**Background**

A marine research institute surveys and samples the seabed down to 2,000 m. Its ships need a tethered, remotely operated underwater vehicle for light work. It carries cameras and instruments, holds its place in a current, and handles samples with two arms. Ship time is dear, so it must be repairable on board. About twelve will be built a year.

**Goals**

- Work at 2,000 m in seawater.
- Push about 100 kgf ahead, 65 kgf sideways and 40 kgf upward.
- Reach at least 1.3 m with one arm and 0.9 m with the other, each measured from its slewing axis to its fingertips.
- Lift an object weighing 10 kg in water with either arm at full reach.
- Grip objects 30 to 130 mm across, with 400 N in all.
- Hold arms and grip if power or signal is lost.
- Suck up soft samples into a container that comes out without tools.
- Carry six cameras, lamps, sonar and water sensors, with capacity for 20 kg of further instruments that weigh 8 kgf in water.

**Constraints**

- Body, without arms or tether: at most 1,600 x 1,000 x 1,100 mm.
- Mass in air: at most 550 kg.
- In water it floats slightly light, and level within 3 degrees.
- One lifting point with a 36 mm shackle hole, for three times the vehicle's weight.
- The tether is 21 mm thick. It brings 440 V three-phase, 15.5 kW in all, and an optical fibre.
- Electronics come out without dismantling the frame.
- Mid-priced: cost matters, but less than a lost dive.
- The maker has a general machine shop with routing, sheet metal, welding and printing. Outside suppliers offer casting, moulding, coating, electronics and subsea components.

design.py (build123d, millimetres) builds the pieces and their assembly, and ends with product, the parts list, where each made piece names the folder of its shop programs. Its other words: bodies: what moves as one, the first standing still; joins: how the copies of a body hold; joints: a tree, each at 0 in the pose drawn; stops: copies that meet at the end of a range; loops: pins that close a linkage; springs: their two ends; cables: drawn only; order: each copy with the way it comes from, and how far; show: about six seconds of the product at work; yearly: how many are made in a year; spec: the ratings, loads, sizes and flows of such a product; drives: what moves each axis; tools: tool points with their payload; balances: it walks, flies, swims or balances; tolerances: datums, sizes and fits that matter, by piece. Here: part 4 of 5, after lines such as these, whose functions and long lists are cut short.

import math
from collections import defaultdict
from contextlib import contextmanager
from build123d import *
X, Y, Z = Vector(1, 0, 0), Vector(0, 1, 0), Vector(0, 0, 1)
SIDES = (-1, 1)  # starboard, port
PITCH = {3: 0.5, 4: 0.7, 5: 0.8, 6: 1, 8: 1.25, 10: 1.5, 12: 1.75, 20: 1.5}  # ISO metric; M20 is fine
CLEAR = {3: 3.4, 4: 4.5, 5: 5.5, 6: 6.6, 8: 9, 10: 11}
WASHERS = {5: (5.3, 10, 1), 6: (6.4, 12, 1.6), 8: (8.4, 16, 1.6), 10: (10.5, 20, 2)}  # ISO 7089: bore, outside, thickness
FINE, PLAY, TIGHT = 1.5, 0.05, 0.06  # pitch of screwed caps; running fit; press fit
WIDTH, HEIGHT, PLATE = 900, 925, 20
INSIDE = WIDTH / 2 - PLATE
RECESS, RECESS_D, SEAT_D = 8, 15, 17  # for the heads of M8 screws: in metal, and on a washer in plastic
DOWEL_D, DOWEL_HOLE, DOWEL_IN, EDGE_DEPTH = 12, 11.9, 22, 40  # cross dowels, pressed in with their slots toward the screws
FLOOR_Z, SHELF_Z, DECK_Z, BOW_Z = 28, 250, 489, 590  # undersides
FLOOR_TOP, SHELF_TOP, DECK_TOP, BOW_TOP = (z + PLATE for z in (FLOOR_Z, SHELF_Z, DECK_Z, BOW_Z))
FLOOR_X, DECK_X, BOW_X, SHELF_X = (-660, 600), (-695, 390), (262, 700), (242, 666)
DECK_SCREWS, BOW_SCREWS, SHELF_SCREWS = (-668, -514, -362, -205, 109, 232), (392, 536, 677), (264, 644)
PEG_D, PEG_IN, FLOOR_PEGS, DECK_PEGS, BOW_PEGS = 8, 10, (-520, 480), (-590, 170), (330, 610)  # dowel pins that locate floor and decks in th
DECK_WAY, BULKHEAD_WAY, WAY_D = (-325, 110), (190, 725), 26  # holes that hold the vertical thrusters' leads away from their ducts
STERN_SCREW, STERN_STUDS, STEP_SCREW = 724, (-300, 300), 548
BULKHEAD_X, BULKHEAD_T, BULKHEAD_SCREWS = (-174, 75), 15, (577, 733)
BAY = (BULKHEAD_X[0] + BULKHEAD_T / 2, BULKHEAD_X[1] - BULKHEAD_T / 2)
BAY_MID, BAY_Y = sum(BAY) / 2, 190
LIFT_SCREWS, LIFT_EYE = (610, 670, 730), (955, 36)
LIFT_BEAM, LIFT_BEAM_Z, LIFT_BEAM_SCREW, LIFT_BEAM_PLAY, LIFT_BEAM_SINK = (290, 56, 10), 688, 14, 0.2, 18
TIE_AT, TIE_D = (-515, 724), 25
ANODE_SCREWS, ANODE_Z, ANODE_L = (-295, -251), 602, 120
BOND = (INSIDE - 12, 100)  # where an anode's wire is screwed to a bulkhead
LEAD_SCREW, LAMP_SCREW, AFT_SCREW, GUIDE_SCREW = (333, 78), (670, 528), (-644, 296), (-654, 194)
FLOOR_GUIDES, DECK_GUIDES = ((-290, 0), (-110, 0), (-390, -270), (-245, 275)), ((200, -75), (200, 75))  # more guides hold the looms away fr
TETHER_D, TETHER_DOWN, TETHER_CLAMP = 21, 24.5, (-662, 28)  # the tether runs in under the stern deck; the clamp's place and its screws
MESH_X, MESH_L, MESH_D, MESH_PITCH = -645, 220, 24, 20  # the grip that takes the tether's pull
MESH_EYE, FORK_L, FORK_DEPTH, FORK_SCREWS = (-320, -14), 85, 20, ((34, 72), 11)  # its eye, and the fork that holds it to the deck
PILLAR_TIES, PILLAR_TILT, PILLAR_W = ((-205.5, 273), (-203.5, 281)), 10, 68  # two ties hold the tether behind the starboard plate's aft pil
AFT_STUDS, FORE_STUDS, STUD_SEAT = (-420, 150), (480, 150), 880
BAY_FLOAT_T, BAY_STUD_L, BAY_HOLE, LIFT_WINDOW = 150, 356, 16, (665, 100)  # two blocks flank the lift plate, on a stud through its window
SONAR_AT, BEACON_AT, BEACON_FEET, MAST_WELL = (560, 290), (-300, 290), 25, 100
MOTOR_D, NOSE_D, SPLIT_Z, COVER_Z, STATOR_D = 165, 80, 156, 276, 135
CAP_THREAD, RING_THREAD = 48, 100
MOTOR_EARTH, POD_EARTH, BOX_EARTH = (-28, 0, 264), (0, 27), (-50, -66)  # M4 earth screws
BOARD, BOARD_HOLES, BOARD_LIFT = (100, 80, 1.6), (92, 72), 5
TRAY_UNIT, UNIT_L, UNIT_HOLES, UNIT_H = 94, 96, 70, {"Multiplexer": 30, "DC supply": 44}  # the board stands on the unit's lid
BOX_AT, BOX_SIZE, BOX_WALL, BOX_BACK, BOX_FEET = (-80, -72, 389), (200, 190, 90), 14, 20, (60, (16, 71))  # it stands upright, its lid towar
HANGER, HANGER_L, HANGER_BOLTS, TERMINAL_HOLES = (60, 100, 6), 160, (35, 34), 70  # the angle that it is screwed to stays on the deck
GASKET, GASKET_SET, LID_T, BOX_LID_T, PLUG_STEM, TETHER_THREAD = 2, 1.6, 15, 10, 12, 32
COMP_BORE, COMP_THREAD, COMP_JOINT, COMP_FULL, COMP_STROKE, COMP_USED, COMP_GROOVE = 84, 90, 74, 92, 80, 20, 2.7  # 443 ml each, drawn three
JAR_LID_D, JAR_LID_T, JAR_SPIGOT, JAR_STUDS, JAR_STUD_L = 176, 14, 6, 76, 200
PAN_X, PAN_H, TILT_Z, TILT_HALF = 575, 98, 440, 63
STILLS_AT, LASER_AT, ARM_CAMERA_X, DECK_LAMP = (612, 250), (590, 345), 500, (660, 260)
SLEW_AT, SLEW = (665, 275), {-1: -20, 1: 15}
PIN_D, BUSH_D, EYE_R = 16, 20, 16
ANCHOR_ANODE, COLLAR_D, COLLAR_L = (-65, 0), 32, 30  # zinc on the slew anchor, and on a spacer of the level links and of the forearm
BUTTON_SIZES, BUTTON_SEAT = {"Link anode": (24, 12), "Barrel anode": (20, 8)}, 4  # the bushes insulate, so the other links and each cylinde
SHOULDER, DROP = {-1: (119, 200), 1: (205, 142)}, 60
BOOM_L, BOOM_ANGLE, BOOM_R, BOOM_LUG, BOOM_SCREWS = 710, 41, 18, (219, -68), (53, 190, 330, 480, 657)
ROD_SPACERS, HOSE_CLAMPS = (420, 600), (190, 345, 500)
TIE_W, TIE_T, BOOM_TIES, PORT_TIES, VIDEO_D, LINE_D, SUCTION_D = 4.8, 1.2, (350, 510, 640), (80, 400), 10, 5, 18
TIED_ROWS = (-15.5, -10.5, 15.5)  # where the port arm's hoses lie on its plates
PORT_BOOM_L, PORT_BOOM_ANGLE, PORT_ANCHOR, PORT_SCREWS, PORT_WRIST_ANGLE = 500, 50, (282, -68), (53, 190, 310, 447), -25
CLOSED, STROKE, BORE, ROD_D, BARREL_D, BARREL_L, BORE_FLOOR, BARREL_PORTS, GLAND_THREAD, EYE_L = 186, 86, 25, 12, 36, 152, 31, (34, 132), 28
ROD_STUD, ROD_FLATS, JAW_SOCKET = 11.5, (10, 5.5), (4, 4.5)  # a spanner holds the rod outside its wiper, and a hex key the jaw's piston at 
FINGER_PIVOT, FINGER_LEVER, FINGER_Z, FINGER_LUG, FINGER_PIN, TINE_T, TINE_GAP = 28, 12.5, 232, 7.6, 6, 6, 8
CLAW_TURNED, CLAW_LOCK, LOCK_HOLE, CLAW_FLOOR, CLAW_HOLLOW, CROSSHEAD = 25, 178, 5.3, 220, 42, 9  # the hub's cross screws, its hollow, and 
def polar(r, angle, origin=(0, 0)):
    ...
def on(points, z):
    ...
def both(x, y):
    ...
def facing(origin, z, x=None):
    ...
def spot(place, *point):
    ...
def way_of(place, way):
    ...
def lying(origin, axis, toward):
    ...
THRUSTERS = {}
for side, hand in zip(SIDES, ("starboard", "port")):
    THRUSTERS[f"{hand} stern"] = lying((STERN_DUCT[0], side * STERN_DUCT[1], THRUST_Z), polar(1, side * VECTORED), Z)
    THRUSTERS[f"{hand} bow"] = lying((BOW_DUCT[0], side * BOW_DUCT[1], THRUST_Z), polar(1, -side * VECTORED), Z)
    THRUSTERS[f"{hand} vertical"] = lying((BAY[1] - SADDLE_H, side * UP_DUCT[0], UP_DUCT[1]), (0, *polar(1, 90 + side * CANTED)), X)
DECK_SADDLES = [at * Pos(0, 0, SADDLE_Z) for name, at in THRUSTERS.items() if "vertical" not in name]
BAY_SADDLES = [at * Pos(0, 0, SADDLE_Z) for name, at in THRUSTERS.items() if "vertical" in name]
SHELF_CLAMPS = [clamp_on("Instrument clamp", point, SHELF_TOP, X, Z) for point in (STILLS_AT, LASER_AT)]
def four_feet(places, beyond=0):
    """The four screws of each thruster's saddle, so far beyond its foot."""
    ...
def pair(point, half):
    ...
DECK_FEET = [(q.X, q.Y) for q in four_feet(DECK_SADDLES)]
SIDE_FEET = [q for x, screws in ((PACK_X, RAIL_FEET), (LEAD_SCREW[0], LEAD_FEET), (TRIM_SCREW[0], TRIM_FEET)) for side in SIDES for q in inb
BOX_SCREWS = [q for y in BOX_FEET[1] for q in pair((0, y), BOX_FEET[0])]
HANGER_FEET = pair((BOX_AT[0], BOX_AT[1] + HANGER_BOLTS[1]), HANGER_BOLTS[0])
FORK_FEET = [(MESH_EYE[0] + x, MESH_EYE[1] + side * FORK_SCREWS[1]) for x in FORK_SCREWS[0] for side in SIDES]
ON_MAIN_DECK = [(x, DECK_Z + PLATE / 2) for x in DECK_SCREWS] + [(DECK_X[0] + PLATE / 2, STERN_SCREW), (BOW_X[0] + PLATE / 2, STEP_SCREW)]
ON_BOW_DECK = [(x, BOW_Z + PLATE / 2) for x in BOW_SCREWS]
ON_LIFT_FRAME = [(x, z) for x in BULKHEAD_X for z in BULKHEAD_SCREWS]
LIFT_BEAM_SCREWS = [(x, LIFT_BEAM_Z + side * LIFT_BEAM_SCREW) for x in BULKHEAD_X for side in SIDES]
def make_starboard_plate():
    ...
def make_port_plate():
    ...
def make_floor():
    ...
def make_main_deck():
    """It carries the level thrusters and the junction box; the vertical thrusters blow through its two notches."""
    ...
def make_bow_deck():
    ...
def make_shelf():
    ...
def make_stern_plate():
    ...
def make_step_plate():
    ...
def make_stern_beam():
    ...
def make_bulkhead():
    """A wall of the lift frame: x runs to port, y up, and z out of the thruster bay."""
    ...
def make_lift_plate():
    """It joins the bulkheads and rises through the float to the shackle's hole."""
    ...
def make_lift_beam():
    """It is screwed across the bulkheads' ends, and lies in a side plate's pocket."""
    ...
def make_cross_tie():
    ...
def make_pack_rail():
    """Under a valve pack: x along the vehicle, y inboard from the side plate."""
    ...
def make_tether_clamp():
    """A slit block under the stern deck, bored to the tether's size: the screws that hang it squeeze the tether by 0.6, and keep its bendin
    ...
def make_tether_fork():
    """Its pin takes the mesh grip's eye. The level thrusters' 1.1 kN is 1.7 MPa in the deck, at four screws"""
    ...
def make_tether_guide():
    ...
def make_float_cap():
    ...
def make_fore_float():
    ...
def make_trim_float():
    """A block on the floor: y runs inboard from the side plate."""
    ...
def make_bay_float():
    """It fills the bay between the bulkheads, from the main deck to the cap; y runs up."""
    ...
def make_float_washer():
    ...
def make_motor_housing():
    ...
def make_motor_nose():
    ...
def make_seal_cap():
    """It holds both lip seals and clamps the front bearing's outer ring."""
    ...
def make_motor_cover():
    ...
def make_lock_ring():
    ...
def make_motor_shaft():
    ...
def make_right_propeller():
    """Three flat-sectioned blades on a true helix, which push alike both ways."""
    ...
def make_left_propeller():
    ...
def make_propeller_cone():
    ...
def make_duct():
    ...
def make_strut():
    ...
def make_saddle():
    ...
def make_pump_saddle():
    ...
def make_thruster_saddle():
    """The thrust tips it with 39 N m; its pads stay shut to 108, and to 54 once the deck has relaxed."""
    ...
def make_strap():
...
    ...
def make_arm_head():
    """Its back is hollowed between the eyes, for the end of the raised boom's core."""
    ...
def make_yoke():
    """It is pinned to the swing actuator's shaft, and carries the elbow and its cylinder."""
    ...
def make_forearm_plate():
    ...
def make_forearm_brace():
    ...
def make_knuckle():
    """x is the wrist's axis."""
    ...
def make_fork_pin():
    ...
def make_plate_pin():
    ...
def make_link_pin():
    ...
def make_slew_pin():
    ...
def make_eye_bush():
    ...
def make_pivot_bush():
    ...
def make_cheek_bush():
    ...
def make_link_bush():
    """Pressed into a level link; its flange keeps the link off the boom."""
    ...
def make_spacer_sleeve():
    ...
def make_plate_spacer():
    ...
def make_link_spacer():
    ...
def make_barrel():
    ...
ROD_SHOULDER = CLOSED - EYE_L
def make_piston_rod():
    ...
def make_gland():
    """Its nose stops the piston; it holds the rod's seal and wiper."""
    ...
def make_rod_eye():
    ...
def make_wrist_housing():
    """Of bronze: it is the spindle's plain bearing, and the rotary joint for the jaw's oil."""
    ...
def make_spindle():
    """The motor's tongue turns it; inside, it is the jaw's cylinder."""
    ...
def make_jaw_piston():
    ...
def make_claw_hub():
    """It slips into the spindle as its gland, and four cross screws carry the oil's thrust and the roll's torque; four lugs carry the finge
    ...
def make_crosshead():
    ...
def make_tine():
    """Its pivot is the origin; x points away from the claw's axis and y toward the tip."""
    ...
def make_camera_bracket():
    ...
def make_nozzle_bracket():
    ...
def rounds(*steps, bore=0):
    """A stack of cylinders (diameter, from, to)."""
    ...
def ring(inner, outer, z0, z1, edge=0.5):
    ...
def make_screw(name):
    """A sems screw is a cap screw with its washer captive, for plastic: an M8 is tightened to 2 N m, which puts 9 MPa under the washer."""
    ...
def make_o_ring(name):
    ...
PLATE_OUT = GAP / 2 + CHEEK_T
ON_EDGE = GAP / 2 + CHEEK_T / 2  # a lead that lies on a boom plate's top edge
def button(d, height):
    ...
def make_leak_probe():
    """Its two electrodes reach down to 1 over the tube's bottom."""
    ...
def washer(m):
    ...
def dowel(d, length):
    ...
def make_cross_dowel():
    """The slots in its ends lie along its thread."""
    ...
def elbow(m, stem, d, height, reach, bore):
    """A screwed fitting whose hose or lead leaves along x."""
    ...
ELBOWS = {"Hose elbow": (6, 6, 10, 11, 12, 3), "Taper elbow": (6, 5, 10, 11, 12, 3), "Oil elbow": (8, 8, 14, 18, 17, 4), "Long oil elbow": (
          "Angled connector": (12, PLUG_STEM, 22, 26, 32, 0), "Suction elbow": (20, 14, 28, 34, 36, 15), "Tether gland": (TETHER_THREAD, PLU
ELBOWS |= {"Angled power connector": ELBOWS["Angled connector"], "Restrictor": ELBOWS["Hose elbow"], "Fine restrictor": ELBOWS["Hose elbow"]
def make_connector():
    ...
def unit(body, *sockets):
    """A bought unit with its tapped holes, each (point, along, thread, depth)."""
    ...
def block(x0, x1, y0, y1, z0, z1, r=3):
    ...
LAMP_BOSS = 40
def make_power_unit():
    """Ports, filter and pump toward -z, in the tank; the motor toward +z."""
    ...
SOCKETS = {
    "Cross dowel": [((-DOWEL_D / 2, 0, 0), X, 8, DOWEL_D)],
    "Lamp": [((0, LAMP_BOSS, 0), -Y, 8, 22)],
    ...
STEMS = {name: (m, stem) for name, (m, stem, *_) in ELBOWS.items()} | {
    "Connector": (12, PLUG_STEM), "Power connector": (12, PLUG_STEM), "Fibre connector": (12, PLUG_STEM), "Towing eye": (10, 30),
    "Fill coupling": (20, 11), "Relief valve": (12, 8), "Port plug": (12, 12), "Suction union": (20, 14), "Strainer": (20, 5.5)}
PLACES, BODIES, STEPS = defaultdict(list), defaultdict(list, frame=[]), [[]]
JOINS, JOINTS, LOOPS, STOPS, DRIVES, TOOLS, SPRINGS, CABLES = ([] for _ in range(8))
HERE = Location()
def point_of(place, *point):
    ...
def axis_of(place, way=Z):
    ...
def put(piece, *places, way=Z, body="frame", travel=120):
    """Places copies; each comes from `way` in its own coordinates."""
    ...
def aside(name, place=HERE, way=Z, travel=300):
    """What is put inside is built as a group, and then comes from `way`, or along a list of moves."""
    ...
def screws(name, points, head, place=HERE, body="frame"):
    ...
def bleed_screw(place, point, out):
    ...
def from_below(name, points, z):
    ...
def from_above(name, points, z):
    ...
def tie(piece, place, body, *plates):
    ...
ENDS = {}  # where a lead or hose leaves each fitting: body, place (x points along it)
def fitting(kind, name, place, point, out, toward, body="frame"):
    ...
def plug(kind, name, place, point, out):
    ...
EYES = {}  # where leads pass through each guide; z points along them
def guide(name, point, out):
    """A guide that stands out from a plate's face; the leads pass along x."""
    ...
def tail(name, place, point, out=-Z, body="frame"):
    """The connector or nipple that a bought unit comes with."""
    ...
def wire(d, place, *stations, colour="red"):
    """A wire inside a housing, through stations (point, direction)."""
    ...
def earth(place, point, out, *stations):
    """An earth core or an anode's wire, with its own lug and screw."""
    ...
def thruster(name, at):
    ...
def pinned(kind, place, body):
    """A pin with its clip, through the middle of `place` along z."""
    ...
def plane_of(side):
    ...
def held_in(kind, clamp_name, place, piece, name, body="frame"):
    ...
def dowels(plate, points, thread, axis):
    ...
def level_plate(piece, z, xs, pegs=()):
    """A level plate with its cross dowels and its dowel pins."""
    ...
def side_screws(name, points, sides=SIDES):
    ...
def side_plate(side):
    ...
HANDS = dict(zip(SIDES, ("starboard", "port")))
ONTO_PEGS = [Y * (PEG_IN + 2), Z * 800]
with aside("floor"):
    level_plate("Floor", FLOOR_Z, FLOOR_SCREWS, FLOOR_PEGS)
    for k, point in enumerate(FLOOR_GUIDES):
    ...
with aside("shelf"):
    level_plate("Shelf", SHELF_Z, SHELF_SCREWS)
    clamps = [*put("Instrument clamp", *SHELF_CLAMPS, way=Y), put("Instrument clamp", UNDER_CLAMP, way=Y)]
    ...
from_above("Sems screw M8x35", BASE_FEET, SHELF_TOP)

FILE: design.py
for clamp_name, at, piece in zip(clamps, SHELF_CLAMPS, ("Stills camera", "Laser pair")):
    held_in("Instrument clamp", clamp_name, at, piece, piece.lower())

# From here the frame lies on its starboard plate, on trestles: each deck is stood in it and screwed at once, and the port plate goes on last
side_plate(-1)
with aside("main deck", way=ONTO_PEGS):
    level_plate("Main deck", DECK_Z, DECK_SCREWS, DECK_PEGS)
    for point, hand in zip(DECK_GUIDES, HANDS.values()):
        guide(f"{hand} deck", (*point, DECK_Z), -Z)
    put("Thruster saddle", *DECK_SADDLES, way=-Y)
    from_above("Sems screw M8x35", DECK_FEET, DECK_TOP)
    for piece, x, screw, studs in (("Stern plate", DECK_X[0], STERN_SCREW, STERN_STUDS), ("Step plate", BOW_X[0], STEP_SCREW, ())):
        upright = put(piece, facing((x, 0, DECK_TOP), X, Y), way=Y)
        dowels(upright, on(both(x + PLATE / 2, INSIDE - DOWEL_IN), screw), Y, X)
        if studs:
            dowels(upright, [(x + PLATE / 2, y, DECK_TOP + DOWEL_IN) for y in studs], Z, X)
    screws("Sems screw M8x60", [(DECK_X[0] + PLATE / 2, y, DECK_Z - WASHERS[8][2]) for y in STERN_STUDS], -Z)
    for name, at in THRUSTERS.items():
        if "vertical" not in name:
            thruster(name, at)
    put("Box hanger", facing((*BOX_AT[:2], DECK_Z), -X, Y), way=Y)
    from_above("Sems screw M8x30", HANGER_FEET, DECK_TOP)
    put("Hanger nut", *[facing(q, -Z) for q in on(HANGER_FEET, DECK_Z - HANGER[2])], travel=20)
    box = facing(BOX_AT, -Y, X)
    with aside("junction box", box):
        lid = BOX_SIZE[2] + GASKET_SET + BOX_LID_T
        put("Junction box", box)
        put("Terminal rail", box * Pos(0, 0, BOX_BACK))
        screws("Cap screw M5x10", on(both(0, TERMINAL_HOLES), BOX_BACK + 3), Z, box)
        for k, (point, out) in enumerate(BOX_PLUGS):
            plug("Fibre connector" if k == BOX_FIBRE else "Power connector", f"box {k}", box, point, out)
            wire(3 if k == BOX_FIBRE else 6, box, (Vector(point) - out * PLUG_STEM, -out), ((22 * out.X, 0.8 * point[1], 50), -out))
        wire(8, box, (Vector(BOX_GLAND) - X * PLUG_STEM, -X), ((22, BOX_GLAND[1], 50), -X))
        earth(box, (*BOX_EARTH, BOX_BACK), Z, ((-22, -60, 40), -X))
        fitting("Tether gland", "tether gland", box, BOX_GLAND, X, Z)
        fitting("Oil elbow", "box oil", box, BOX_OIL, -X, -Z)
        put("Box gasket", box * Pos(0, 0, BOX_SIZE[2] - (GASKET - GASKET_SET) / 2))
        put("Box lid", box * Pos(0, 0, lid - BOX_LID_T))
        screws("Button screw M5x20", on(BOX_LID_SCREWS, lid), Z, box)
        put("Fill coupling", box * Pos(*LID_DRAIN, lid))
        bleed_screw(box, (*LID_BLEED, lid), Z)
    screws("Cap screw M8x16", on(BOX_SCREWS, -HANGER[2]), -Z, box)
    fork = facing((*MESH_EYE, DECK_Z - TETHER_DOWN), -Y, X)
    put("Tether fork", fork, way=-Y)
    screws("Sems screw M8x35", on(FORK_FEET, DECK_TOP + WASHERS[8][2]), Z)
    put("Mesh grip", Pos(MESH_X, 0, DECK_Z - TETHER_DOWN), way=-Z)
    pinned("Fork pin", fork * Rot(0, 180, 0), "frame")
    put("Tether clamp", facing((TETHER_CLAMP[0] - PLATE / 2, 0, DECK_Z), X, Y), way=-Y)
    from_above("Sems screw M8x60", both(*TETHER_CLAMP), DECK_TOP)
    put("Beacon", Pos(*BEACON_AT, DECK_TOP))
    from_below("Sems screw M8x25", pair(BEACON_AT, BEACON_FEET), DECK_Z)
    tail("beacon", Pos(*BEACON_AT, DECK_TOP), (0, 0, -45))
    put("Aft stud", *[Pos(*q, STUD_SEAT + 20) for q in both(*AFT_STUDS)])
    put("Washer M10", *[facing((*q, DECK_Z), -Z) for q in both(*AFT_STUDS)])
    put("Lock nut", *[facing((*q, DECK_Z - 2), -Z) for q in both(*AFT_STUDS)])
side_screws("Sems screw M8x45", ON_MAIN_DECK, [-1])

with aside("lift frame", way=ONTO_PEGS):
    put("Bulkhead", facing((BAY[1], 0, DECK_TOP), X, Y))
    put("Thruster saddle", *BAY_SADDLES, way=-Y)
    screws("Cap screw M8x30", four_feet(BAY_SADDLES, BULKHEAD_T - RECESS), X)
    for name, at in THRUSTERS.items():
        if "vertical" in name:
            thruster(name, at)
    with aside("lift plate", way=-X):
        put("Lift plate", Pos(BAY_MID, PLATE / 2) * Location(Plane.XZ))
        flanks = [facing((BAY_MID, side * PLATE / 2, 0), Y * side, X * -side) for side in SIDES]
        put("Bay float", *flanks)
        put("Bay stud", facing((BAY_MID, BAY_STUD_L / 2, LIFT_WINDOW[0]), Y), travel=BAY_STUD_L)
        put("Float washer", *[at * Pos(0, LIFT_WINDOW[0], BAY_FLOAT_T) for at in flanks])
        put("Lock nut", *[at * Pos(0, LIFT_WINDOW[0], BAY_FLOAT_T + 3) for at in flanks])
    aft = facing((BAY[0], 0, DECK_TOP), -X, -Y)
    put("Bulkhead", aft)
    for x, y in pair((0, BOND[1]), BOND[0]):
        earth(aft, (x, y, BULKHEAD_T), Z, ((x, y + 4.5, BAY[0] - (sum(ANODE_SCREWS) + ANODE_L) / 2), -Z))
    for x, out in zip(BAY, SIDES):
        screws("Cap screw M8x30", [(x + out * (BULKHEAD_T - RECESS), 0, z) for z in LIFT_SCREWS], X * out)
    for side in SIDES:
        put("Lift beam", facing((BAY_MID, side * INSIDE, 0), Y * side, X * -side) * Pos(-BAY_MID, 0))
        screws("Countersunk screw M8x30", [(x, side * (INSIDE + LIFT_BEAM[2]), z) for x, z in LIFT_BEAM_SCREWS], Y * side)
side_screws("Sems screw M8x30", ON_LIFT_FRAME, [-1])

with aside("bow deck", way=ONTO_PEGS):
    level_plate("Bow deck", BOW_Z, BOW_SCREWS, BOW_PEGS)
    guide("camera head", (PAN_X, 0, BOW_Z), -Z)
    for side, hand in HANDS.items():
        at = lying((DECK_LAMP[0], side * DECK_LAMP[1], BOW_Z - LAMP_BOSS), X, Z)
        put("Lamp", at, way=-Y)
        tail(f"{hand} deck lamp", at, (0, 0, -100))
    from_above("Sems screw M8x30", both(*DECK_LAMP), BOW_TOP)
    put("Sonar", Pos(*SONAR_AT, BOW_TOP))
    from_below("Sems screw M8x25", pair(SONAR_AT, 28), BOW_Z)
    tail("sonar", Pos(*SONAR_AT, BOW_TOP), (0, 0, -45))
    put("Fore stud", *[Pos(*q, STUD_SEAT + 20) for q in both(*FORE_STUDS)])
    put("Washer M10", *[facing((*q, BOW_Z), -Z) for q in both(*FORE_STUDS)])
    put("Lock nut", *[facing((*q, BOW_Z - 2), -Z) for q in both(*FORE_STUDS)])
side_screws("Sems screw M8x45", ON_BOW_DECK, [-1])
put("Cross tie", facing((TIE_AT[0], 0, TIE_AT[1]), -Y, X), way=Y)
side_screws("Sems screw M8x30", [TIE_AT], [-1])
side_plate(1)
side_screws("Sems screw M8x45", ON_MAIN_DECK + ON_BOW_DECK, [1])
side_screws("Sems screw M8x30", ON_LIFT_FRAME + [TIE_AT], [1])

for side, hand in HANDS.items():
    put("Side anode", facing((sum(ANODE_SCREWS) / 2, side * INSIDE, ANODE_Z), Y * -side, X * -side), travel=40)
    screws("Sems screw M6x25", [(x, side * (WIDTH / 2 - 6), ANODE_Z) for x in ANODE_SCREWS], Y * side)
    put("Tether guide", facing((GUIDE_SCREW[0] + side * PLATE / 2, side * INSIDE, GUIDE_SCREW[1]), X * -side, Y * -side), way=Y)
    at = lying((AFT_SCREW[0], side * (INSIDE - LAMP_BOSS), AFT_SCREW[1]), -X, Y * side)
    put("Aft camera" if side < 0 else "Lamp", at, travel=300)
    tail("aft camera" if side < 0 else "aft lamp", at, (0, 0, -100))
    at = lying((LAMP_SCREW[0], side * (INSIDE - LAMP_BOSS), LAMP_SCREW[1]), X, Y * side)
    put("Lamp", at, travel=300)
    tail(f"{hand} side lamp", at, (0, 0, -100))
side_screws("Sems screw M8x30", [GUIDE_SCREW, AFT_SCREW, LAMP_SCREW])
for x, z in PILLAR_TIES:
    tie("Tether tie", Pos(x, -INSIDE, z) * Rot(0, PILLAR_TILT, 0) * facing((0, 0, 0), -X, Z).inverse(), "frame", "Starboard plate-1")
put("Fore float", Pos(0, 0, DECK_TOP))
put("Float cap", HERE)
put("Float washer", *[Pos(*q, STUD_SEAT) for q in both(*AFT_STUDS) + both(*FORE_STUDS)])
put("Lock nut", *[Pos(*q, STUD_SEAT + 3) for q in both(*AFT_STUDS) + both(*FORE_STUDS)])


# ---------------------------------------------------------------- leads and hoses

TETHER, MOTOR, SIGNAL, VIDEO, SENSOR = (TETHER_D, "#e8c010 rubber"), (10, "black rubber"), (7, "black rubber"), (VIDEO_D, "#e2572b rubber"), (8, "#b8a010 rubber")
LINE, SUPPLY, OIL, SUCTION = (LINE_D, "black rubber"), (9, "black rubber"), (6, "black rubber"), (SUCTION_D, "#9aa0a0 rubber")
ORANGE_MOTOR, FIBRE = (10, "#e2572b rubber"), (7, "#16161a rubber")
HOSE_PITCH, HOSE_OUT, RIBBON_OUT, RIBBON_LEAD, RIBBON_END, RIBBON_Z, LANE_R = 6, 37, 30, 75, 560, 200, 9
SLEW_BOW, HEAD_BOW = (640, 18, 40), (735, 641)  # where the hoses arch: x, rise and slope; the middle of their bow over the head
tail("ship", HERE, (-790, 190, 215), Vector(0.05, -0.6, 0.8))


def lead(kind, start, end, *way):
    """From one fitting to another through points, and through places along their x; a name among them is the link that carries what follows."""
    (body, first), (last_body, last) = ENDS[start], ENDS[end]
    bodies, stations = [], []
    for item in (first, *way, last_body, last * Rot(0, 0, 180)):
        if isinstance(item, str):
            body = item
        else:
            bodies.append(body)
            stations.append(item)
    points = [item.position if isinstance(item, Location) else Vector(item) for item in stations]
    chords = [(b - a).normalized() for a, b in zip(points, points[1:])]
    headings = [way_of(item, X) if isinstance(item, Location) else (chords[k - 1] + chords[k]).normalized() for k, item in enumerate(stations)]
    CABLES.append({"d": kind[0], "finish": kind[1], "through": [[body, point_of(HERE, *point), axis_of(HERE, heading)] for body, point, heading in zip(bodies, points, headings)]})


def eye(name, lane, way=1):
    """One of six lanes through a guide, forward (1) or aft (-1)."""
    return EYES[name] * Pos(polar(LANE_R, 60 * lane)) * Rot(0, -90 * way, 0)


def up_the_bay(side, k):
    """Up through the main deck and forward through the aft bulkhead, in the inboard (-1) or the outboard (1) half of each hole."""
    shift = k * WAY_D / 5
    return [facing((DECK_WAY[0], side * (DECK_WAY[1] + shift), DECK_Z + PLATE / 2), X, Z), Pos(BULKHEAD_X[0], side * (BULKHEAD_WAY[0] + shift), BULKHEAD_WAY[1])]


def line(function, k, face, lane, *way):
    """From port k of a function's valve to port k of its actuator, in a lane of the ribbon on one face of an arm's base."""
    valve = ENDS[f"{function} valve {k}"][1].position
    y = math.copysign(SLEW_AT[1], valve.Y) - face * RIBBON_OUT
    start = valve.X + RIBBON_LEAD + 2 * HOSE_PITCH * max(-lane, 0)  # a hose takes longer to reach a low lane
    lead(LINE, f"{function} valve {k}", f"{function} {k}", *[Pos(x, y, RIBBON_Z + lane * HOSE_PITCH) for x in (start, RIBBON_END)], *way)


def boom_of(side):
    return plane_of(side) * Pos(SHOULDER[side]) * Rot(0, 0, BOOM_ANGLE if side < 0 else PORT_BOOM_ANGLE)


def slew_bow(side, face, lane):
    """A ribbon's end rises into an arch beside the slew axis, which is the slack for slew and shoulder."""
    x, rise, slope = SLEW_BOW
    return Pos(x, side * SLEW_AT[1] - face * (RIBBON_OUT + lane % 2 * HOSE_PITCH), RIBBON_Z + lane * HOSE_PITCH + rise) * Rot(0, -slope, 0)


def up_long_boom(face, lane, reach):
    """Past the shoulder's axis, and along one face of the boom behind its clamps."""
    places = [boom_of(-1) * Pos(x, lane * HOSE_PITCH - 28, face * (HOSE_OUT + out)) for x, out in ((0, lane % 2 * HOSE_PITCH), (HOSE_CLAMPS[0], 0), (reach, 0))]
    return [slew_bow(-1, face, lane), "starboard shoulder", *places]


def over_head(face, lane):
    """From the long boom's end in a bundle over the head, down to the forearm."""
    plane, inward, w = plane_of(-1), (1 - lane // 2) * HOSE_PITCH, face * (lane % 2 + 0.5) * HOSE_PITCH
    first, *rest = [plane * Pos(*polar(r - inward, angle, HEAD_BOW), w) * Rot(0, 0, angle - 90) for r, angle in ((100, 112), (100, 58), (98, 5))]
    return [*up_long_boom(face, lane, 550), spot(plane, 624 + inward, 696 - inward, w + face * 32), "starboard head", first, "starboard swing", *rest]


def up_short_boom(face, lane):
    """Past the shoulder's axis and under the first tie; the wrist's hoses go on under the second, to the elbow's axis."""
    boom, tied, row = boom_of(1), face * (PLATE_OUT + LINE_D / 2), TIED_ROWS[lane]
    way = [slew_bow(1, face, lane), "port shoulder", boom * Pos(0, (lane - 1) * HOSE_PITCH, face * (HOSE_OUT + lane % 2 * HOSE_PITCH)) * Rot(0, 0, -15), boom * Pos(PORT_TIES[0], row, tied)]
    if lane:
        way += [boom * Pos(PORT_TIES[1], TIED_ROWS[1 - lane], tied), "port elbow", spot(boom, PORT_BOOM_L, (lane - 1.5) * HOSE_PITCH, face * (HOSE_OUT + 8))]
    return way


def on_edge(side, ties, d):
    """Under a boom's ties, on the top edge of its starboard plate."""
    return [boom_of(side) * Pos(x, BOOM_R + d / 2, ON_EDGE) for x in ties]


# The tether's pull ends in the mesh grip under the stern deck
# It is then led along the starboard side to the junction box
lead(TETHER, "ship", "tether gland", (-785, 75, 385), (-772, 35, 432), (-740, 10, 456), *[Pos(x, 0, DECK_Z - TETHER_DOWN) for x in (TETHER_CLAMP[0] - PLATE, MESH_X + MESH_L)],
     (-375, 20, 464), (-352, 68, 461), (-368, 119, 458), (-417, 146, 457), (-484, 130, 465), (-541, 83, 473), (-591, 60, 477), (-671, 52, 467), (-744, 10, 420), (-770, -195, 300),
     (-773, -290, 235), (-747, -348, 205), (-710, -374, 193), (-660, -384, 190), (-615, -386, 189), (-540, -398, 184), (-388, -407, 198),
     Pos(-204, TETHER_D / 2 - INSIDE, 277) * Rot(0, -22, 0), (-116, -397, 328), (-60, -338, 368), (1, -277, 418))
# Valve lines of the long arm
line("starboard elbow", 0, 1, 0, *over_head(1, 0), (1445, -560, 580))
line("starboard elbow", 1, 1, 1, *over_head(1, 1), "starboard elbow barrel", (1445, -575, 535), (1485, -575, 510))
line("starboard wrist pitch", 0, -1, 0, *over_head(-1, 0), "starboard elbow", (1440, -520, 540), (1405, -510, 475), (1320, -480, 485))
line("starboard wrist pitch", 1, -1, 1, *over_head(-1, 1), "starboard elbow", (1455, -525, 565), (1465, -495, 480))
line("starboard wrist roll", 0, -1, 2, *over_head(-1, 2), "starboard elbow", (1462, -525, 565), (1480, -520, 445), "starboard wrist pitch", (1540, -520, 340), (1485, -515, 300))
line("starboard wrist roll", 1, 1, 2, *over_head(1, 2), "starboard elbow", (1467, -533, 565), (1505, -545, 445), "starboard wrist pitch", (1520, -537, 335), (1465, -515, 280))
line("starboard jaw", 0, -1, 3, *over_head(-1, 3), "starboard elbow", (1473, -518, 575), (1525, -510, 455), "starboard wrist pitch", (1530, -545, 335), (1465, -510, 255))
line("starboard jaw", 1, 1, 3, *over_head(1, 3), "starboard elbow", (1475, -536, 565), (1505, -530, 445), "starboard wrist pitch", (1535, -550, 330), (1445, -510, 230))
line("starboard swing", 0, -1, 4, *up_long_boom(-1, 4, 500), (1150, -408, 595), (1172, -412, 648), (1215, -425, 665), "starboard head", (1385, -475, 650))
line("starboard swing", 1, 1, 4, *up_long_boom(1, 4, 520), (1170, -515, 590), "starboard head", (1270, -575, 675), (1375, -580, 670))
line("starboard shoulder", 0, -1, 5, slew_bow(-1, -1, 5), "starboard slew", (710, -240, 225), (745, -250, 145), (775, -260, 105))
line("starboard shoulder", 1, 1, 5, slew_bow(-1, 1, 5), "starboard slew", (705, -335, 245), (745, -373, 145), (795, -365, 140))
# Valve lines of the short arm and of both slew cylinders
line("port elbow", 0, -1, 0, *up_short_boom(-1, 0), (955, 405, 230), (1055, 425, 260))
line("port elbow", 1, 1, 0, *up_short_boom(1, 0), (980, 305, 225), (1110, 360, 315))
line("port wrist roll", 0, -1, 1, *up_short_boom(-1, 1), (1205, 465, 500))
line("port wrist roll", 1, 1, 1, *up_short_boom(1, 1), (1260, 390, 450))
line("port jaw", 0, -1, 2, *up_short_boom(-1, 2), (1240, 465, 520))
line("port jaw", 1, 1, 2, *up_short_boom(1, 2), (1275, 400, 495))
line("port shoulder", 0, -1, 3, slew_bow(1, -1, 3), "port slew", (730, 345, 195), (810, 350, 70), (850, 335, 55))
line("port shoulder", 1, 1, 3, slew_bow(1, 1, 3), "port slew", (790, 280, 165), (840, 285, 100), (885, 305, 80))
# Each slew hose drops from the ribbon to its barrel in a loop
line("port slew", 0, 1, -1, (640, 165, 160))
line("port slew", 1, 1, -2, (640, 215, 155))
line("starboard slew", 0, 1, -3, (630, 140, 175), (705, -5, 135))
line("starboard slew", 1, 1, -4, (720, 135, 155), (690, -60, 150))
# The sampler, and pressure and return
lead(SUCTION, "jar inlet", "nozzle", (440, 125, 215), (540, 90, 155), (625, 110, 180), (680, 200, 235), "port slew", (720, 235, 225), (830, 270, 165),
     "port shoulder", *on_edge(1, PORT_TIES, SUCTION_D), (1145, 390, 565))
lead(SUCTION, "jar outlet", "suction pump")
lead(SUPPLY, "pump 3", "starboard tank", (-265, -180, 140), (-180, -270, 155))
lead(SUPPLY, "pump 2", "starboard pressure", (-380, -140, 250), (-215, -235, 205))
lead(SUPPLY, "pump 1", "port tank", (-425, -110, 80), (-360, -45, 80), eye("floor 0", 3), (-240, 50, 85), (-245, 150, 95), (-200, 250, 135))
lead(SUPPLY, "pump 0", "port pressure", (-455, -115, 220), (-385, -75, 190), (-340, -20, 125), eye("floor 0", 0), (-240, 45, 120), (-270, 130, 160), (-200, 250, 180))
# From the junction box
lead(ORANGE_MOTOR, "box 0", "starboard stern motor", (-295, -185, 225), (-240, -315, 270), (-300, -330, 345))
lead(MOTOR, "box 2", "port stern motor", (-280, -25, 370), (-300, 115, 380), (-335, 270, 390))
lead(MOTOR, "box 9", "starboard bow motor", (125, -105, 420), eye("starboard deck", 1), (310, -90, 420))
lead(MOTOR, "box 8", "port bow motor", (115, -55, 395), (145, 35, 425), eye("port deck", 5), (315, 90, 420))
lead(MOTOR, "box 4", "starboard vertical motor", (-280, -125, 440), *up_the_bay(-1, -1), (-85, -185, 765))
lead(MOTOR, "box 3", "port vertical motor", (-285, -25, 410), (-305, 35, 435), *up_the_bay(1, -1), (-105, 185, 755))
lead(MOTOR, "box 1", "pump motor", (-285, -15, 335), (-335, 135, 295), (-410, 265, 240))
lead(MOTOR, "box 7", "suction motor", (135, -100, 300), (230, -20, 175))
lead(MOTOR, "box 6", "power pod 3", (115, -50, 335), (130, 65, 280), (100, 120, 225))
lead(FIBRE, "box 5", "control pod 3", (100, -135, 300), (100, -115, 250))
# From the power pod; where two leads share a plug, they are one moulded Y-lead
lead(SIGNAL, "power pod 7", "control pod 0", (215, 0, 115))
lead(SIGNAL, "power pod 4", "port side lamp", (195, 80, 260), (155, 25, 410), eye("port deck", 4), (315, 90, 505), (380, 280, 560), (415, 330, 555), (475, 365, 545))
lead(SIGNAL, "power pod 4", "port deck lamp", (100, 90, 275), (140, 80, 395), eye("port deck", 3), (330, 90, 450), (460, 205, 495))
lead(SIGNAL, "power pod 5", "starboard side lamp", (210, 55, 230), (160, -50, 430), eye("starboard deck", 2), (320, -90, 510), (305, -300, 560), (355, -380, 580),
     (480, -390, 580))
lead(SIGNAL, "power pod 5", "starboard deck lamp", (175, 25, 220), (115, -80, 395), eye("starboard deck", 3), (320, -90, 500), (425, -185, 550))
lead(SIGNAL, "power pod 6", "pan motor", (220, 60, 160), (345, 25, 235))
lead(SIGNAL, "power pod 6", "tilt motor", (205, 35, 210), (160, 110, 310), eye("port deck", 2), (315, 80, 475), (550, 85, 515), (610, 30, 530), eye("camera head", 0, -1),
     (470, 0, 500))
lead(SIGNAL, "power pod 0", "starboard pack", (195, 105, 135), (175, 30, 190), (100, -50, 235), (-25, -195, 265))
lead(SIGNAL, "power pod 1", "aft lamp", (75, 245, 85), (-55, 290, 85), (-170, 275, 90), eye("floor 3", 1, -1), (-325, 285, 95), (-390, 335, 145), (-485, 375, 250))
lead(SIGNAL, "power pod 2", "port pack", (190, 200, 210), (70, 265, 250))
# From the control pod; the main cameras hang on 300 mm loops from a guide on the pan axis, and need 240
lead(VIDEO, "control pod 6", "wrist camera", (198, -154, 107), (142, -231, 62), (88, -245, 154), (125, -265, 200), (330, -310, 185), (460, -325, 185), (557, -327, 206),
     "starboard slew", (679, -346, 253), "starboard shoulder", (784, -361, 299), *on_edge(-1, BOOM_TIES, VIDEO_D), "starboard head", (1267, -505, 716), (1320, -520, 742),
     "starboard swing", (1392, -541, 752), (1486, -574, 715), "starboard elbow", (1569, -604, 657), (1613, -620, 579), (1617, -621, 485))
lead(SENSOR, "control pod 6", "aft camera", (95, -195, 190), (80, -215, 220), (-200, -270, 335), (-320, -320, 405), (-350, -400, 390), (-420, -410, 290))
lead(SIGNAL, "control pod 1", "hd camera", (195, -45, 215), (140, -95, 360), eye("starboard deck", 4), (315, -65, 480), (580, -80, 585), (615, -40, 570),
     eye("camera head", 4, -1), (470, -35, 535), (430, -90, 470))
lead(SIGNAL, "control pod 1", "low-light camera", (200, -50, 200), (155, 75, 380), eye("port deck", 1), (375, 90, 470), (565, 75, 500), (615, 45, 530), eye("camera head", 2, -1),
     (480, 40, 525), (445, 90, 475))
lead(SIGNAL, "control pod 2", "colour camera", (155, -40, 180), (300, -25, 190))
lead(SIGNAL, "control pod 2", "stills camera", (230, -30, 200), (325, 85, 290), (450, 205, 315))
lead(SIGNAL, "control pod 4", "sonar", (190, -130, 240), (160, -90, 405), eye("starboard deck", 5), (295, -35, 470), (390, 105, 515), (535, 265, 520))
lead(SENSOR, "control pod 4", "beacon", (60, 10, 200), (-20, 0, 135), eye("floor 1", 0, -1), (-185, 20, 140), (-305, 35, 215), (-330, 215, 390))
lead(SIGNAL, "control pod 5", "altimeter", (220, -175, 195), (370, -175, 225), (485, -150, 220))

lead(SIGNAL, "control pod 5", "current meter", (190, -150, 170), (250, -90, 195), (355, -45, 200))
lead(SIGNAL, "control pod 7", "probe", (210, -105, 105), (270, -35, 85), (340, 50, 70), (420, 150, 65), (495, 285, 60), (590, 400, 55), (660, 390, 65))
lead(SIGNAL, "control pod 7", "laser pair", (200, -130, 110), (275, -5, 235), (350, 75, 270), (420, 210, 285))
# Oil at the sea's pressure: for the thrusters, for the box and the packs, and for the power unit's tank
lead(OIL, "manifold 0", "starboard stern oil", (-555, -90, 145), (-540, -200, 125), (-470, -260, 85), eye("floor 2", 3), (-350, -325, 95), (-385, -350, 165), (-365, -345, 305))
lead(OIL, "manifold 1", "starboard compensator", (-520, -65, 215), (-390, -130, 225))
lead(OIL, "manifold 2", "starboard vertical oil", (-530, -5, 200), (-455, -45, 270), (-365, -95, 380), *up_the_bay(-1, 1), (-95, -200, 760))
lead(OIL, "manifold 3", "starboard bow oil", (-535, 35, 205), (-435, 20, 225), (-350, 15, 150), eye("floor 0", 5), (-230, -5, 95), (-170, 15, 145), eye("floor 1", 4),
     (-50, 5, 155), (30, -5, 275), (135, -55, 375), eye("starboard deck", 0), (275, -80, 410), (370, -105, 380))
lead(OIL, "manifold 4", "port bow oil", (-505, 40, 235), (-365, 35, 180), eye("floor 0", 4), (-200, 15, 120), eye("floor 1", 2), (-60, -5, 150), (20, 30, 270), (125, 60, 375),
     eye("port deck", 0), (275, 80, 410), (365, 110, 375))
lead(OIL, "manifold 5", "port vertical oil", (-515, 90, 250), (-390, 100, 390), *up_the_bay(1, 1), (-115, 215, 765))
lead(OIL, "manifold 6", "port stern oil", (-525, 180, 230), (-410, 295, 285))
lead(OIL, "manifold 7", "starboard pack oil", (-530, 105, 240), (-385, 10, 245), (-230, -170, 250), (-90, -300, 265))
lead(OIL, "manifold 8", "box oil", (-535, 120, 235), (-420, 40, 295), (-305, 0, 425))
lead(OIL, "manifold 9", "port pack oil", (-525, 245, 230), (-345, 275, 250), (-145, 285, 250))
lead(OIL, "manifold 10", "port compensator", (-535, 200, 240), (-385, 180, 235))
lead(OIL, "small compensator", "pump tank", (-470, -125, 220), (-525, -110, 240), (-525, -115, 165))


# ---------------------------------------------------------------- what each piece is

PP, ALU, STEEL, ACETAL, BRONZE = "PP", "aluminium 6061-T6", "stainless steel 316", "acetal (POM)", "phosphor bronze"
BEIGE, YELLOW, BLUE, BLACK, BRIGHT = "#b0a585 plastic", "#e0b400 paint", "#1d4f9c plastic", "#16161a paint", "stainless steel"
MADE = {name: (material, finish) for material, finish, names in (
    (PP, BEIGE, "Starboard plate, Port plate, Floor, Main deck, Bow deck, Shelf, Stern plate, Step plate, Stern beam, Pack rail, Tether clamp, Tether guide"),
    ("foam", "#e0b400 plastic", "Float cap, Fore float, Bay float, Trim float"),
    (ALU, "aluminium", "Bulkhead, Lift plate, Lift beam, Cross tie, Heat shoe"),
    (ALU, "polished aluminium", "Right propeller, Left propeller, Propeller cone"),
    (ALU, YELLOW, "Junction box, Box lid"),
    (ALU, "#16161a anodised", "Motor housing, Motor nose, Seal cap, Motor cover, Strut, Pod tube, Blank cap, Connector cap, Valve pack, Pack lid, Oil manifold, Arm base, Slew anchor, Slew post, Port slew post, Boom plate, "
                 "Port boom plate, Level link, Arm head, Yoke, Forearm plate, Knuckle, Plate spacer, Link spacer, Barrel, Gland, Pan plate, Tilt plate, Boom core, Port boom core, Box hanger"),
    ("aluminium 5052-H32", "aluminium", "Tray"),
    (STEEL, BRIGHT, "Float washer, Lock ring, Motor shaft, Strap, Forearm brace, Fork pin, Plate pin, Link pin, Slew pin, Piston rod, Spindle, Jaw piston, Claw hub, Tine, Rod eye, Tether fork"),
    ("stainless steel 304", BRIGHT, "Compensator spring"),
    (BRONZE, "bronze", "Crosshead"),
    ("phenolic laminate", "#4a3524 plastic", "Eye bush, Pivot bush, Cheek bush"),
    (BRONZE, BLACK, "Wrist housing"),
    ("PA6", BLUE, "Duct"),
    (ACETAL, "black plastic", "Saddle, Thruster saddle, Pump saddle, Instrument clamp, Tall clamp, Compensator clamp, Jar lid, Nozzle, Link bush, Spacer sleeve, Camera bracket, Nozzle bracket"),
    (ACETAL, "#8f8f8a plastic", "Compensator body, Compensator piston, Compensator cap, Hose clamp"),
    ("acrylic", "clear", "Sample jar"),
    ("rubber NBR", "black rubber", "Box gasket, Pack gasket"),
    ("FR4", "green plastic", "Control board, Valve board")) for name in names.split(", ")}

# name: what is ordered, material, finish, grams
BOUGHT = {
    "Stator": ("oil-cooled induction motor 440 V 3-phase 1.7 kW 3.5 A, frameless, 135 x 54 with an oil groove, thermal protector in its star point", "steel", "copper", 4300),
    "Rotor": ("oil-cooled induction motor 440 V 3-phase 1.7 kW 3.5 A, frameless, 135 x 54 with an oil groove, thermal protector in its star point", "steel", "steel", 1700),
    "Bearing inner ring": ("ball bearing 6302, 15 x 42 x 13", "steel", "steel", 24),
    "Bearing outer ring": ("ball bearing 6302, 15 x 42 x 13", "steel", "steel", 58),
    "Wear sleeve": ("ceramic shaft sleeve 15 x 20 x 34", "ceramic", "white plastic", 18),
    "Lip seal": ("rotary pressure lip seal 20 x 35 x 7, short stiff lip (type TCV), 3 bar at 2,000 rpm", "rubber NBR", "black rubber", 7),
    "Key": ("parallel key DIN 6885 A 5 x 5 x 30", STEEL, BRIGHT, 6),
    "Lock washer": ("wedge-locking washer pair M6, 6.5 x 10.8 x 2", STEEL, BRIGHT, 1),
    "Tine spacer": ("spacer 4.2 x 10 x 8", STEEL, BRIGHT, 4),
    "Rod wiper": ("press-in rod wiper 12 x 20 x 4", "rubber NBR", "black rubber", 1.5),
    "Boom tie": ("cable tie 4.8 x 300", "PA6", "black plastic", 1.6),
    "Tether tie": ("cable tie 4.8 x 300", "PA6", "black plastic", 1.6),
    "Mesh grip": ("stainless mesh cable grip for 19 to 25 mm, with an offset thimble eye, breaks at 15 kN", STEEL, "steel", 150),
    "Leak probe": ("leak probe with two gold-plated electrodes and its lead", "PA6", "white plastic", 3),
    "Port tie": ("cable tie 4.8 x 300", "PA6", "black plastic", 1.6),
    "Cross dowel": ("slotted cross dowel nut M8, 12 x 20", STEEL, BRIGHT, 13),
    "Towing eye": ("eye bolt M10 x 30", STEEL, BRIGHT, 110),
    "Connector": ("subsea bulkhead connector M12, 8 contacts, 60 V 10 A, with its face seal and plug", "rubber CR", "black rubber", 30),
    "Power connector": ("subsea bulkhead connector M12, 4 contacts, 600 V 15 A, keyed unlike the 8-contact one, with its face seal and plug", "rubber CR", "black rubber", 30),
    "Fibre connector": ("subsea optical bulkhead connector M12, one single-mode fibre, 300 bar, with its face seal and plug", STEEL, BRIGHT, 70),
    "Angled power connector": ("subsea bulkhead connector M12, right-angled, 4 contacts, 600 V 15 A, keyed unlike the 8-contact one, with its face seal and plug", "rubber CR", "black rubber", 35),
    "Angled connector": ("subsea bulkhead connector M12, right-angled, 8 contacts, 60 V 10 A, with its face seal and plug", "rubber CR", "black rubber", 35),
    "Tether gland": ("subsea cable gland M32, right-angled, with a swivel nut, potted on a 21 mm tether", STEEL, BRIGHT, 480),
    "Hose elbow": ("hydraulic banjo elbow M6 with its seals, 250 bar", STEEL, BRIGHT, 8),
    "Restrictor": ("hydraulic banjo elbow M6 with its seals and a screened 0.35 mm orifice, 250 bar", STEEL, BRIGHT, 8),
    "Fine restrictor": ("hydraulic banjo elbow M6 with its seals and a screened 0.2 mm orifice, 250 bar", STEEL, BRIGHT, 8),
    "Taper elbow": ("hydraulic elbow, taper thread M6 DIN 158, which seals in the thread, 250 bar", STEEL, BRIGHT, 8),
    "Oil elbow": ("hydraulic banjo elbow M8 with its seals, 250 bar", STEEL, BRIGHT, 24),
    "Long oil elbow": ("hydraulic banjo elbow M8 x 16 with its seals", STEEL, BRIGHT, 27),
    "Supply elbow": ("hydraulic banjo elbow M12 with its seals, 250 bar", STEEL, BRIGHT, 45),
    "Suction elbow": ("push-in elbow M20 for 18 mm tube", "PP", "grey plastic", 18),
    "Suction union": ("push-in union M20 for 18 mm tube", "PP", "grey plastic", 9),
    "Strainer": ("suction strainer M20, 24 x 40, 1 mm mesh", "PP", "grey plastic", 8),
    "Fill coupling": ("self-sealing oil fill coupling M20, with its seal and dust cap", STEEL, BRIGHT, 70),
    "Relief valve": ("subsea relief valve M12, opens outward at 1 bar, with its seal and a hand vent", STEEL, BRIGHT, 35),
    "Port plug": ("sealing plug M12", STEEL, BRIGHT, 16),
    "Earth lug": ("serrated ring terminal M4 for an earth wire", "copper", "copper", 0.5),
    "Board spacer": ("spacer 3.2 x 6 x 5", "PA6", "white plastic", 0.12),
    "Disc anode": ("zinc disc anode 60 x 21", "zinc", "zinc", 400),
    "Collar anode": ("zinc collar anode 16 x 32 x 30", "zinc", "zinc", 125),
    "Link anode": ("zinc button anode 24 x 12", "zinc", "zinc", 35),
    "Barrel anode": ("zinc button anode 20 x 8", "zinc", "zinc", 16),
    "Side anode": ("zinc plate anode 120 x 62 x 20, with a cast-in wire", "zinc", "zinc", 1020),
    "Trim lead": ("lead trim weight 120 x 60 x 55", "lead", "dark grey paint", 4400),
    "Valve": ("solenoid valve NG3, 4/3, with pilot checks and cross-line reliefs at 175 bar, 24 V 5 W, 210 bar", "steel", "steel", 330),
    "Terminal rail": ("terminal rail, 16 double-deck terminals, 32 ways, 800 V 32 A, with fibre couplers", "PA6", "grey plastic", 300),
    "Multiplexer": ("fibre multiplexer for video and RS485, 24 V 8 W, with compass", "aluminium", "aluminium", 300),
    "DC supply": ("DC supply 440 V AC to 24 V 25 A, with seven fused outlets", "aluminium", "aluminium", 900),
    "Power unit": ("oil-filled hydraulic power unit 440 V 3-phase 1.5 kW, 140 bar, 5 l/min, variable pump, with its closed 2 l tank, 10 micron filter, relief valve and thermal protector", "aluminium", BLACK, 18000),
    "Small compensator": ("spring compensator 0.3 l, 0.5 bar", ACETAL, "#9a9a98 plastic", 700),
    "Swing actuator": ("hydraulic vane actuator, 180 degrees, 80 N m at 140 bar", "aluminium", BLACK, 1600),
    "Swing shaft": ("hydraulic vane actuator, 180 degrees, 80 N m at 140 bar", STEEL, "dark grey paint", 620),
    "Roll motor": ("hydraulic gerotor motor 20 cm3, 35 N m at 140 bar, stainless for use in the sea", STEEL, BLACK, 750),
    "Roll shaft": ("hydraulic gerotor motor 20 cm3, 35 N m at 140 bar, stainless for use in the sea", STEEL, BRIGHT, 80),
    "Pan motor": ("oil-filled, self-compensated rotary actuator 24 V 30 W, strain wave 100:1, with potentiometer and RS485 driver", "aluminium", BLACK, 1000),
    "Pan shaft": ("oil-filled, self-compensated rotary actuator 24 V 30 W, strain wave 100:1, with potentiometer and RS485 driver", STEEL, BRIGHT, 350),
    "Tilt motor": ("oil-filled, self-compensated through-shaft actuator 24 V 30 W, strain wave 100:1, with potentiometer and RS485 driver", "aluminium", BLACK, 1300),
    "Tilt shaft": ("oil-filled, self-compensated through-shaft actuator 24 V 30 W, strain wave 100:1, with potentiometer and RS485 driver", STEEL, BRIGHT, 900),
    "Lamp": ("subsea LED lamp 24 V 60 W, dimmable", "aluminium", BLACK, 600),
    "HD camera": ("subsea high-definition zoom camera 24 V 8 W", "aluminium", BLACK, 1100),
    "Low-light camera": ("subsea low-light camera 24 V 3 W", "aluminium", BLACK, 900),
    "Stills camera": ("subsea stills camera 24 V 10 W", "aluminium", BLACK, 1100),
    "Colour camera": ("subsea colour camera 24 V 3 W", "aluminium", BLACK, 800),
    "Aft camera": ("subsea wide-angle camera 24 V 3 W", "aluminium", BLACK, 700),
    "Wrist camera": ("subsea miniature camera with ring light 24 V 6 W", "aluminium", "#1c2a26 paint", 350),
    "Laser pair": ("subsea scaling lasers 24 V 1 W", "aluminium", BLACK, 700),
    "Sonar": ("scanning sonar 24 V 10 W", "aluminium", BLACK, 3000),
    "Beacon": ("acoustic positioning beacon 24 V 5 W, with its own emergency battery", "aluminium", BLACK, 2600),
    "Current meter": ("Doppler current meter 24 V 5 W", "acetal (POM)", "#d8642a plastic", 2600),
    "Altimeter": ("acoustic altimeter 24 V 2 W", "aluminium", BLACK, 1100),
    "Water probe": ("conductivity, temperature and pressure probe 24 V 2 W", "titanium grade 2", "grey plastic", 2000),
    "Suction pump": ("oil-filled, self-compensated subsea centrifugal pump 440 V 3-phase 250 W, with thermal protector", "aluminium", BLACK, 1500),
}
LISTED = {"Clip": "DIN6799 12", "Hanger nut": "ISO7040 M8", "Lock nut": "ISO7040 M10", "Aft stud": "ROD M10x430", "Fore stud": "ROD M10x330", "Bay stud": f"ROD M10x{BAY_STUD_L}",
          "Jar stud": f"ROD M8x{JAR_STUD_L}", "Stud nut": "ISO4032 M8", "Wing nut": "DIN315 M8", "Finger pin": "ISO2338 6x20", "Tine rivet": "RIVET 4x20"}
FAMILIES = {"Cap screw": "ISO4762", "Button screw": "ISO7380", "Countersunk screw": "ISO10642", "Set screw": "ISO4026", "Washer": "ISO7089", "O-ring": "ORING", "Dowel pin": "ISO2338"}

# Threads between made pieces: male, diameter, pitch, from, to
THREADS = {
    "Seal cap": [(True, CAP_THREAD, FINE, 81.5, 90.5)], "Motor nose": [(False, CAP_THREAD, FINE, 79, 92)],
    "Motor housing": [(True, RING_THREAD, FINE, 265, COVER_Z)], "Lock ring": [(False, RING_THREAD, FINE, 263, 277)],
    "Compensator cap": [(True, COMP_THREAD, FINE, COMP_JOINT + 3, COMP_JOINT + 13)], "Compensator body": [(False, COMP_THREAD, FINE, COMP_JOINT, COMP_JOINT + 14)],
    "Gland": [(True, GLAND_THREAD, FINE, 143, 150)], "Barrel": [(False, GLAND_THREAD, FINE, 142.5, BARREL_L)],
    "Piston rod": [(True, 10, PITCH[10], ROD_SHOULDER + 2.5, ROD_SHOULDER + ROD_STUD)], "Rod eye": [(False, 10, PITCH[10], (-EYE_L, 0, 0), (-BUSH_D / 2, 0, 0))],
    "Jaw piston": [(True, 8, PITCH[8], FINGER_Z - CROSSHEAD + 2.5, FINGER_Z + CROSSHEAD)], "Crosshead": [(False, 8, PITCH[8], FINGER_Z - CROSSHEAD, FINGER_Z + CROSSHEAD)],
}
for name, sockets in SOCKETS.items():
    THREADS[name] = [(False, m, PITCH[m], point, tuple(Vector(point) + along * depth)) for point, along, m, depth in sockets]
for name, (m, stem) in STEMS.items():
    THREADS[name] = [(True, m, PITCH.get(m, FINE), 0, -stem)]
for name in PLACES:
    if name.startswith("Sems screw"):
        m, length = map(int, name.split("M")[-1].split("x"))
        THREADS[name] = [(True, m, PITCH[m], -WASHERS[m][2], -length)]


def piece_entry(name):
    family, _, size = name.rpartition(" ")
    if name in MADE:
        entry = {"folder": name.lower().replace(" ", "_"), "material": MADE[name][0], "finish": MADE[name][1]}
    elif name in BOUGHT:
        entry = dict(zip(("bought", "material", "finish", "grams"), BOUGHT[name]))
    elif family == "Sems screw":
        entry = {"bought": f"socket cap screw {size} with a captive washer, ISO 10644", "material": STEEL, "finish": BRIGHT}
    elif family == "O-ring":
        entry = {"bought": f"ORING {size}", "material": "rubber NBR"}
    elif name == "Seal washer":
        entry = {"bought": "NYLON M5"}
    else:
        entry = {"bought": LISTED.get(name) or f"{FAMILIES[family]} {size}", "material": STEEL, "finish": BRIGHT}
    if name in ("Boom tie", "Port tie", "Tether tie"):
        entry["flexible"] = True
    place = lambda at: list(at) if isinstance(at, tuple) else [0, 0, at]
    if name in THREADS:
        entry["threads"] = [{"male": male, "d": d, "pitch": pitch, "from": place(a), "to": place(b)} for male, d, pitch, a, b in THREADS[name]]
    return entry


def copies(name, piece):
    return [place * piece for place in PLACES[name]]


if __name__ == "__main__":
    assembly = Compound(children=[
        *copies("Floor", make_floor()),  # Floor
        *copies("Slew anchor", make_slew_anchor()),  # Slew anchor
        *copies("Arm base", make_arm_base()),  # Arm base
        *copies("Eye bush", make_eye_bush()),  # Eye bush
        *copies("Saddle", make_saddle()),  # Saddle
        *copies("Pump saddle", make_pump_saddle()),  # Pump saddle
        *copies("Thruster saddle", make_thruster_saddle()),  # Thruster saddle
        *copies("Pod tube", make_pod_tube()),  # Pod tube
        *copies("Blank cap", make_blank_cap()),  # Blank cap
        *copies("Connector cap", make_connector_cap()),  # Connector cap
        *copies("Tray", make_tray()),  # Tray
        *copies("Heat shoe", make_heat_shoe()),  # Heat shoe
        *copies("Control board", make_board()),  # Control board
        *copies("Strap", make_strap()),  # Strap
        *copies("Compensator clamp", make_compensator_clamp()),  # Compensator clamp
        *copies("Tall clamp", make_tall_clamp()),  # Tall clamp
        *copies("Instrument clamp", make_instrument_clamp()),  # Instrument clamp
        *copies("Compensator body", make_compensator_body()),  # Compensator body
        *copies("Compensator spring", make_compensator_spring()),  # Compensator spring
        *copies("Compensator piston", make_compensator_piston()),  # Compensator piston
        *copies("Compensator cap", make_compensator_cap()),  # Compensator cap
        *copies("Nozzle", make_nozzle()),  # Nozzle
        *copies("Stern beam", make_stern_beam()),  # Stern beam
        *copies("Oil manifold", make_oil_manifold()),  # Oil manifold
        *copies("Sample jar", make_sample_jar()),  # Sample jar
        *copies("Jar lid", make_jar_lid()),  # Jar lid
        *copies("Slew post", make_slew_post()),  # Slew post
        *copies("Pivot bush", make_pivot_bush()),  # Pivot bush
        *copies("Slew pin", make_slew_pin()),  # Slew pin
        *copies("Barrel", make_barrel()),  # Barrel
        *copies("Piston rod", make_piston_rod()),  # Piston rod
        *copies("Gland", make_gland()),  # Gland
        *copies("Rod eye", make_rod_eye()),  # Rod eye
        *copies("Fork pin", make_fork_pin()),  # Fork pin
        *copies("Plate pin", make_plate_pin()),  # Plate pin
        *copies("Boom plate", make_boom_plate()),  # Boom plate
        *copies("Boom core", make_boom_core()),  # Boom core
        *copies("Plate spacer", make_plate_spacer()),  # Plate spacer
        *copies("Spacer sleeve", make_spacer_sleeve()),  # Spacer sleeve
        *copies("Arm head", make_arm_head()),  # Arm head
        *copies("Yoke", make_yoke()),  # Yoke
        *copies("Link spacer", make_link_spacer()),  # Link spacer
        *copies("Level link", make_level_link()),  # Level link
        *copies("Link bush", make_link_bush()),  # Link bush
        *copies("Hose clamp", make_hose_clamp()),  # Hose clamp
        *copies("Link pin", make_link_pin()),  # Link pin
        *copies("Forearm plate", make_forearm_plate()),  # Forearm plate
        *copies("Forearm brace", make_forearm_brace()),  # Forearm brace
        *copies("Knuckle", make_knuckle()),  # Knuckle
        *copies("Cheek bush", make_cheek_bush()),  # Cheek bush
        *copies("Camera bracket", make_camera_bracket()),  # Camera bracket
        *copies("Nozzle bracket", make_nozzle_bracket()),  # Nozzle bracket
        *copies("Spindle", make_spindle()),  # Spindle
        *copies("Wrist housing", make_wrist_housing()),  # Wrist housing
        *copies("Jaw piston", make_jaw_piston()),  # Jaw piston
        *copies("Claw hub", make_claw_hub()),  # Claw hub
        *copies("Crosshead", make_crosshead()),  # Crosshead
        *copies("Tine", make_tine()),  # Tine
        *copies("Valve pack", make_valve_pack()),  # Valve pack
        *copies("Pack gasket", make_pack_gasket()),  # Pack gasket
        *copies("Pack lid", make_pack_lid()),  # Pack lid
        *copies("Valve board", make_board()),  # Valve board
        *copies("Pack rail", make_pack_rail()),  # Pack rail
        *copies("Trim float", make_trim_float()),  # Trim float
        *copies("Port slew post", make_port_slew_post()),  # Port slew post
        *copies("Port boom plate", make_port_boom_plate()),  # Port boom plate
        *copies("Port boom core", make_port_boom_core()),  # Port boom core
        *copies("Shelf", make_shelf()),  # Shelf
        *copies("Pan plate", make_pan_plate()),  # Pan plate
        *copies("Tilt plate", make_tilt_plate()),  # Tilt plate
        *copies("Starboard plate", make_starboard_plate()),  # Starboard plate
        *copies("Port plate", make_port_plate()),  # Port plate
        *copies("Tether guide", make_tether_guide()),  # Tether guide
        *copies("Main deck", make_main_deck()),  # Main deck
        *copies("Stern plate", make_stern_plate()),  # Stern plate
        *copies("Step plate", make_step_plate()),  # Step plate
        *copies("Motor housing", make_motor_housing()),  # Motor housing
        *copies("Motor shaft", make_motor_shaft()),  # Motor shaft
        *copies("Motor nose", make_motor_nose()),  # Motor nose
        *copies("Seal cap", make_seal_cap()),  # Seal cap
        *copies("Duct", make_duct()),  # Duct
        *copies("Strut", make_strut()),  # Strut
        *copies("Right propeller", make_right_propeller()),  # Right propeller
        *copies("Propeller cone", make_propeller_cone()),  # Propeller cone
        *copies("Motor cover", make_motor_cover()),  # Motor cover
        *copies("Lock ring", make_lock_ring()),  # Lock ring
        *copies("Left propeller", make_left_propeller()),  # Left propeller
        *copies("Junction box", make_junction_box()),  # Junction box
        *copies("Box gasket", make_box_gasket()),  # Box gasket
        *copies("Box lid", make_box_lid()),  # Box lid
        *copies("Box hanger", make_box_hanger()),  # Box hanger
        *copies("Tether fork", make_tether_fork()),  # Tether fork
        *copies("Tether clamp", make_tether_clamp()),  # Tether clamp
        *copies("Bulkhead", make_bulkhead()),  # Bulkhead
        *copies("Lift plate", make_lift_plate()),  # Lift plate
        *copies("Lift beam", make_lift_beam()),  # Lift beam
        *copies("Bow deck", make_bow_deck()),  # Bow deck
        *copies("Cross tie", make_cross_tie()),  # Cross tie
        *copies("Fore float", make_fore_float()),  # Fore float
        *copies("Bay float", make_bay_float()),  # Bay float
        *copies("Float cap", make_float_cap()),  # Float cap
        *copies("Float washer", make_float_washer()),  # Float washer
        *copies("Cross dowel", make_cross_dowel()),  # Cross dowel
        *copies("Dowel pin 8x20", dowel(PEG_D, 2 * PEG_IN)),  # Dowel pin 8x20
        *copies("Cap screw M8x60", make_screw("Cap screw M8x60")),  # Cap screw M8x60
        *copies("Washer M8", washer(8)),  # Washer M8
        *copies("O-ring 130x3", make_o_ring("O-ring 130x3")),  # O-ring 130x3
        *copies("O-ring 132x2", make_o_ring("O-ring 132x2")),  # O-ring 132x2
        *copies("Disc anode", unit(ring(CLEAR[8], 60, 0, 21, 0.8), ((0, 0, 21), -Z, RECESS_D, RECESS))),  # Disc anode
        *copies("Collar anode", unit(ring(16.1, COLLAR_D, -COLLAR_L / 2, COLLAR_L / 2, 1), *SOCKETS["Collar anode"])),  # Collar anode
        *copies("Link anode", button(*BUTTON_SIZES["Link anode"])),  # Link anode
        *copies("Barrel anode", button(*BUTTON_SIZES["Barrel anode"])),  # Barrel anode
        *copies("Cap screw M4x10", make_screw("Cap screw M4x10")),  # Cap screw M4x10
        *copies("Cap screw M4x20", make_screw("Cap screw M4x20")),  # Cap screw M4x20
        *copies("Cap screw M8x16", make_screw("Cap screw M8x16")),  # Cap screw M8x16
        *copies("Cap screw M8x25", make_screw("Cap screw M8x25")),  # Cap screw M8x25
        *copies("Connector", make_connector()),  # Connector
        *copies("Fibre connector", make_connector()),  # Fibre connector
        *copies("Power connector", make_connector()),  # Power connector
        *copies("Earth lug", rounds((9, 0, 1), bore=4.3)),  # Earth lug
        *copies("Cap screw M4x8", make_screw("Cap screw M4x8")),  # Cap screw M4x8
        *copies("Cap screw M5x10", make_screw("Cap screw M5x10")),  # Cap screw M5x10
        *copies("Board spacer", rounds((6, 0, BOARD_LIFT), bore=3.2)),  # Board spacer
        *copies("Cap screw M3x12", make_screw("Cap screw M3x12")),  # Cap screw M3x12
        *copies("Leak probe", make_leak_probe()),  # Leak probe
        *copies("Multiplexer", unit(block(-50, 50, -UNIT_L / 2, UNIT_L / 2, 0, UNIT_H["Multiplexer"]), *SOCKETS["Multiplexer"])),  # Multiplexer
        *copies("Cap screw M5x25", make_screw("Cap screw M5x25")),  # Cap screw M5x25
        *copies("DC supply", unit(block(-50, 50, -UNIT_L / 2, UNIT_L / 2, 0, UNIT_H["DC supply"]), *SOCKETS["DC supply"])),  # DC supply
        *copies("Power unit", unit(make_power_unit(), *SOCKETS["Power unit"])),  # Power unit
        *copies("Oil elbow", elbow(*ELBOWS["Oil elbow"])),  # Oil elbow
        *copies("Angled connector", elbow(*ELBOWS["Angled connector"])),  # Angled connector
        *copies("Angled power connector", elbow(*ELBOWS["Angled power connector"])),  # Angled power connector
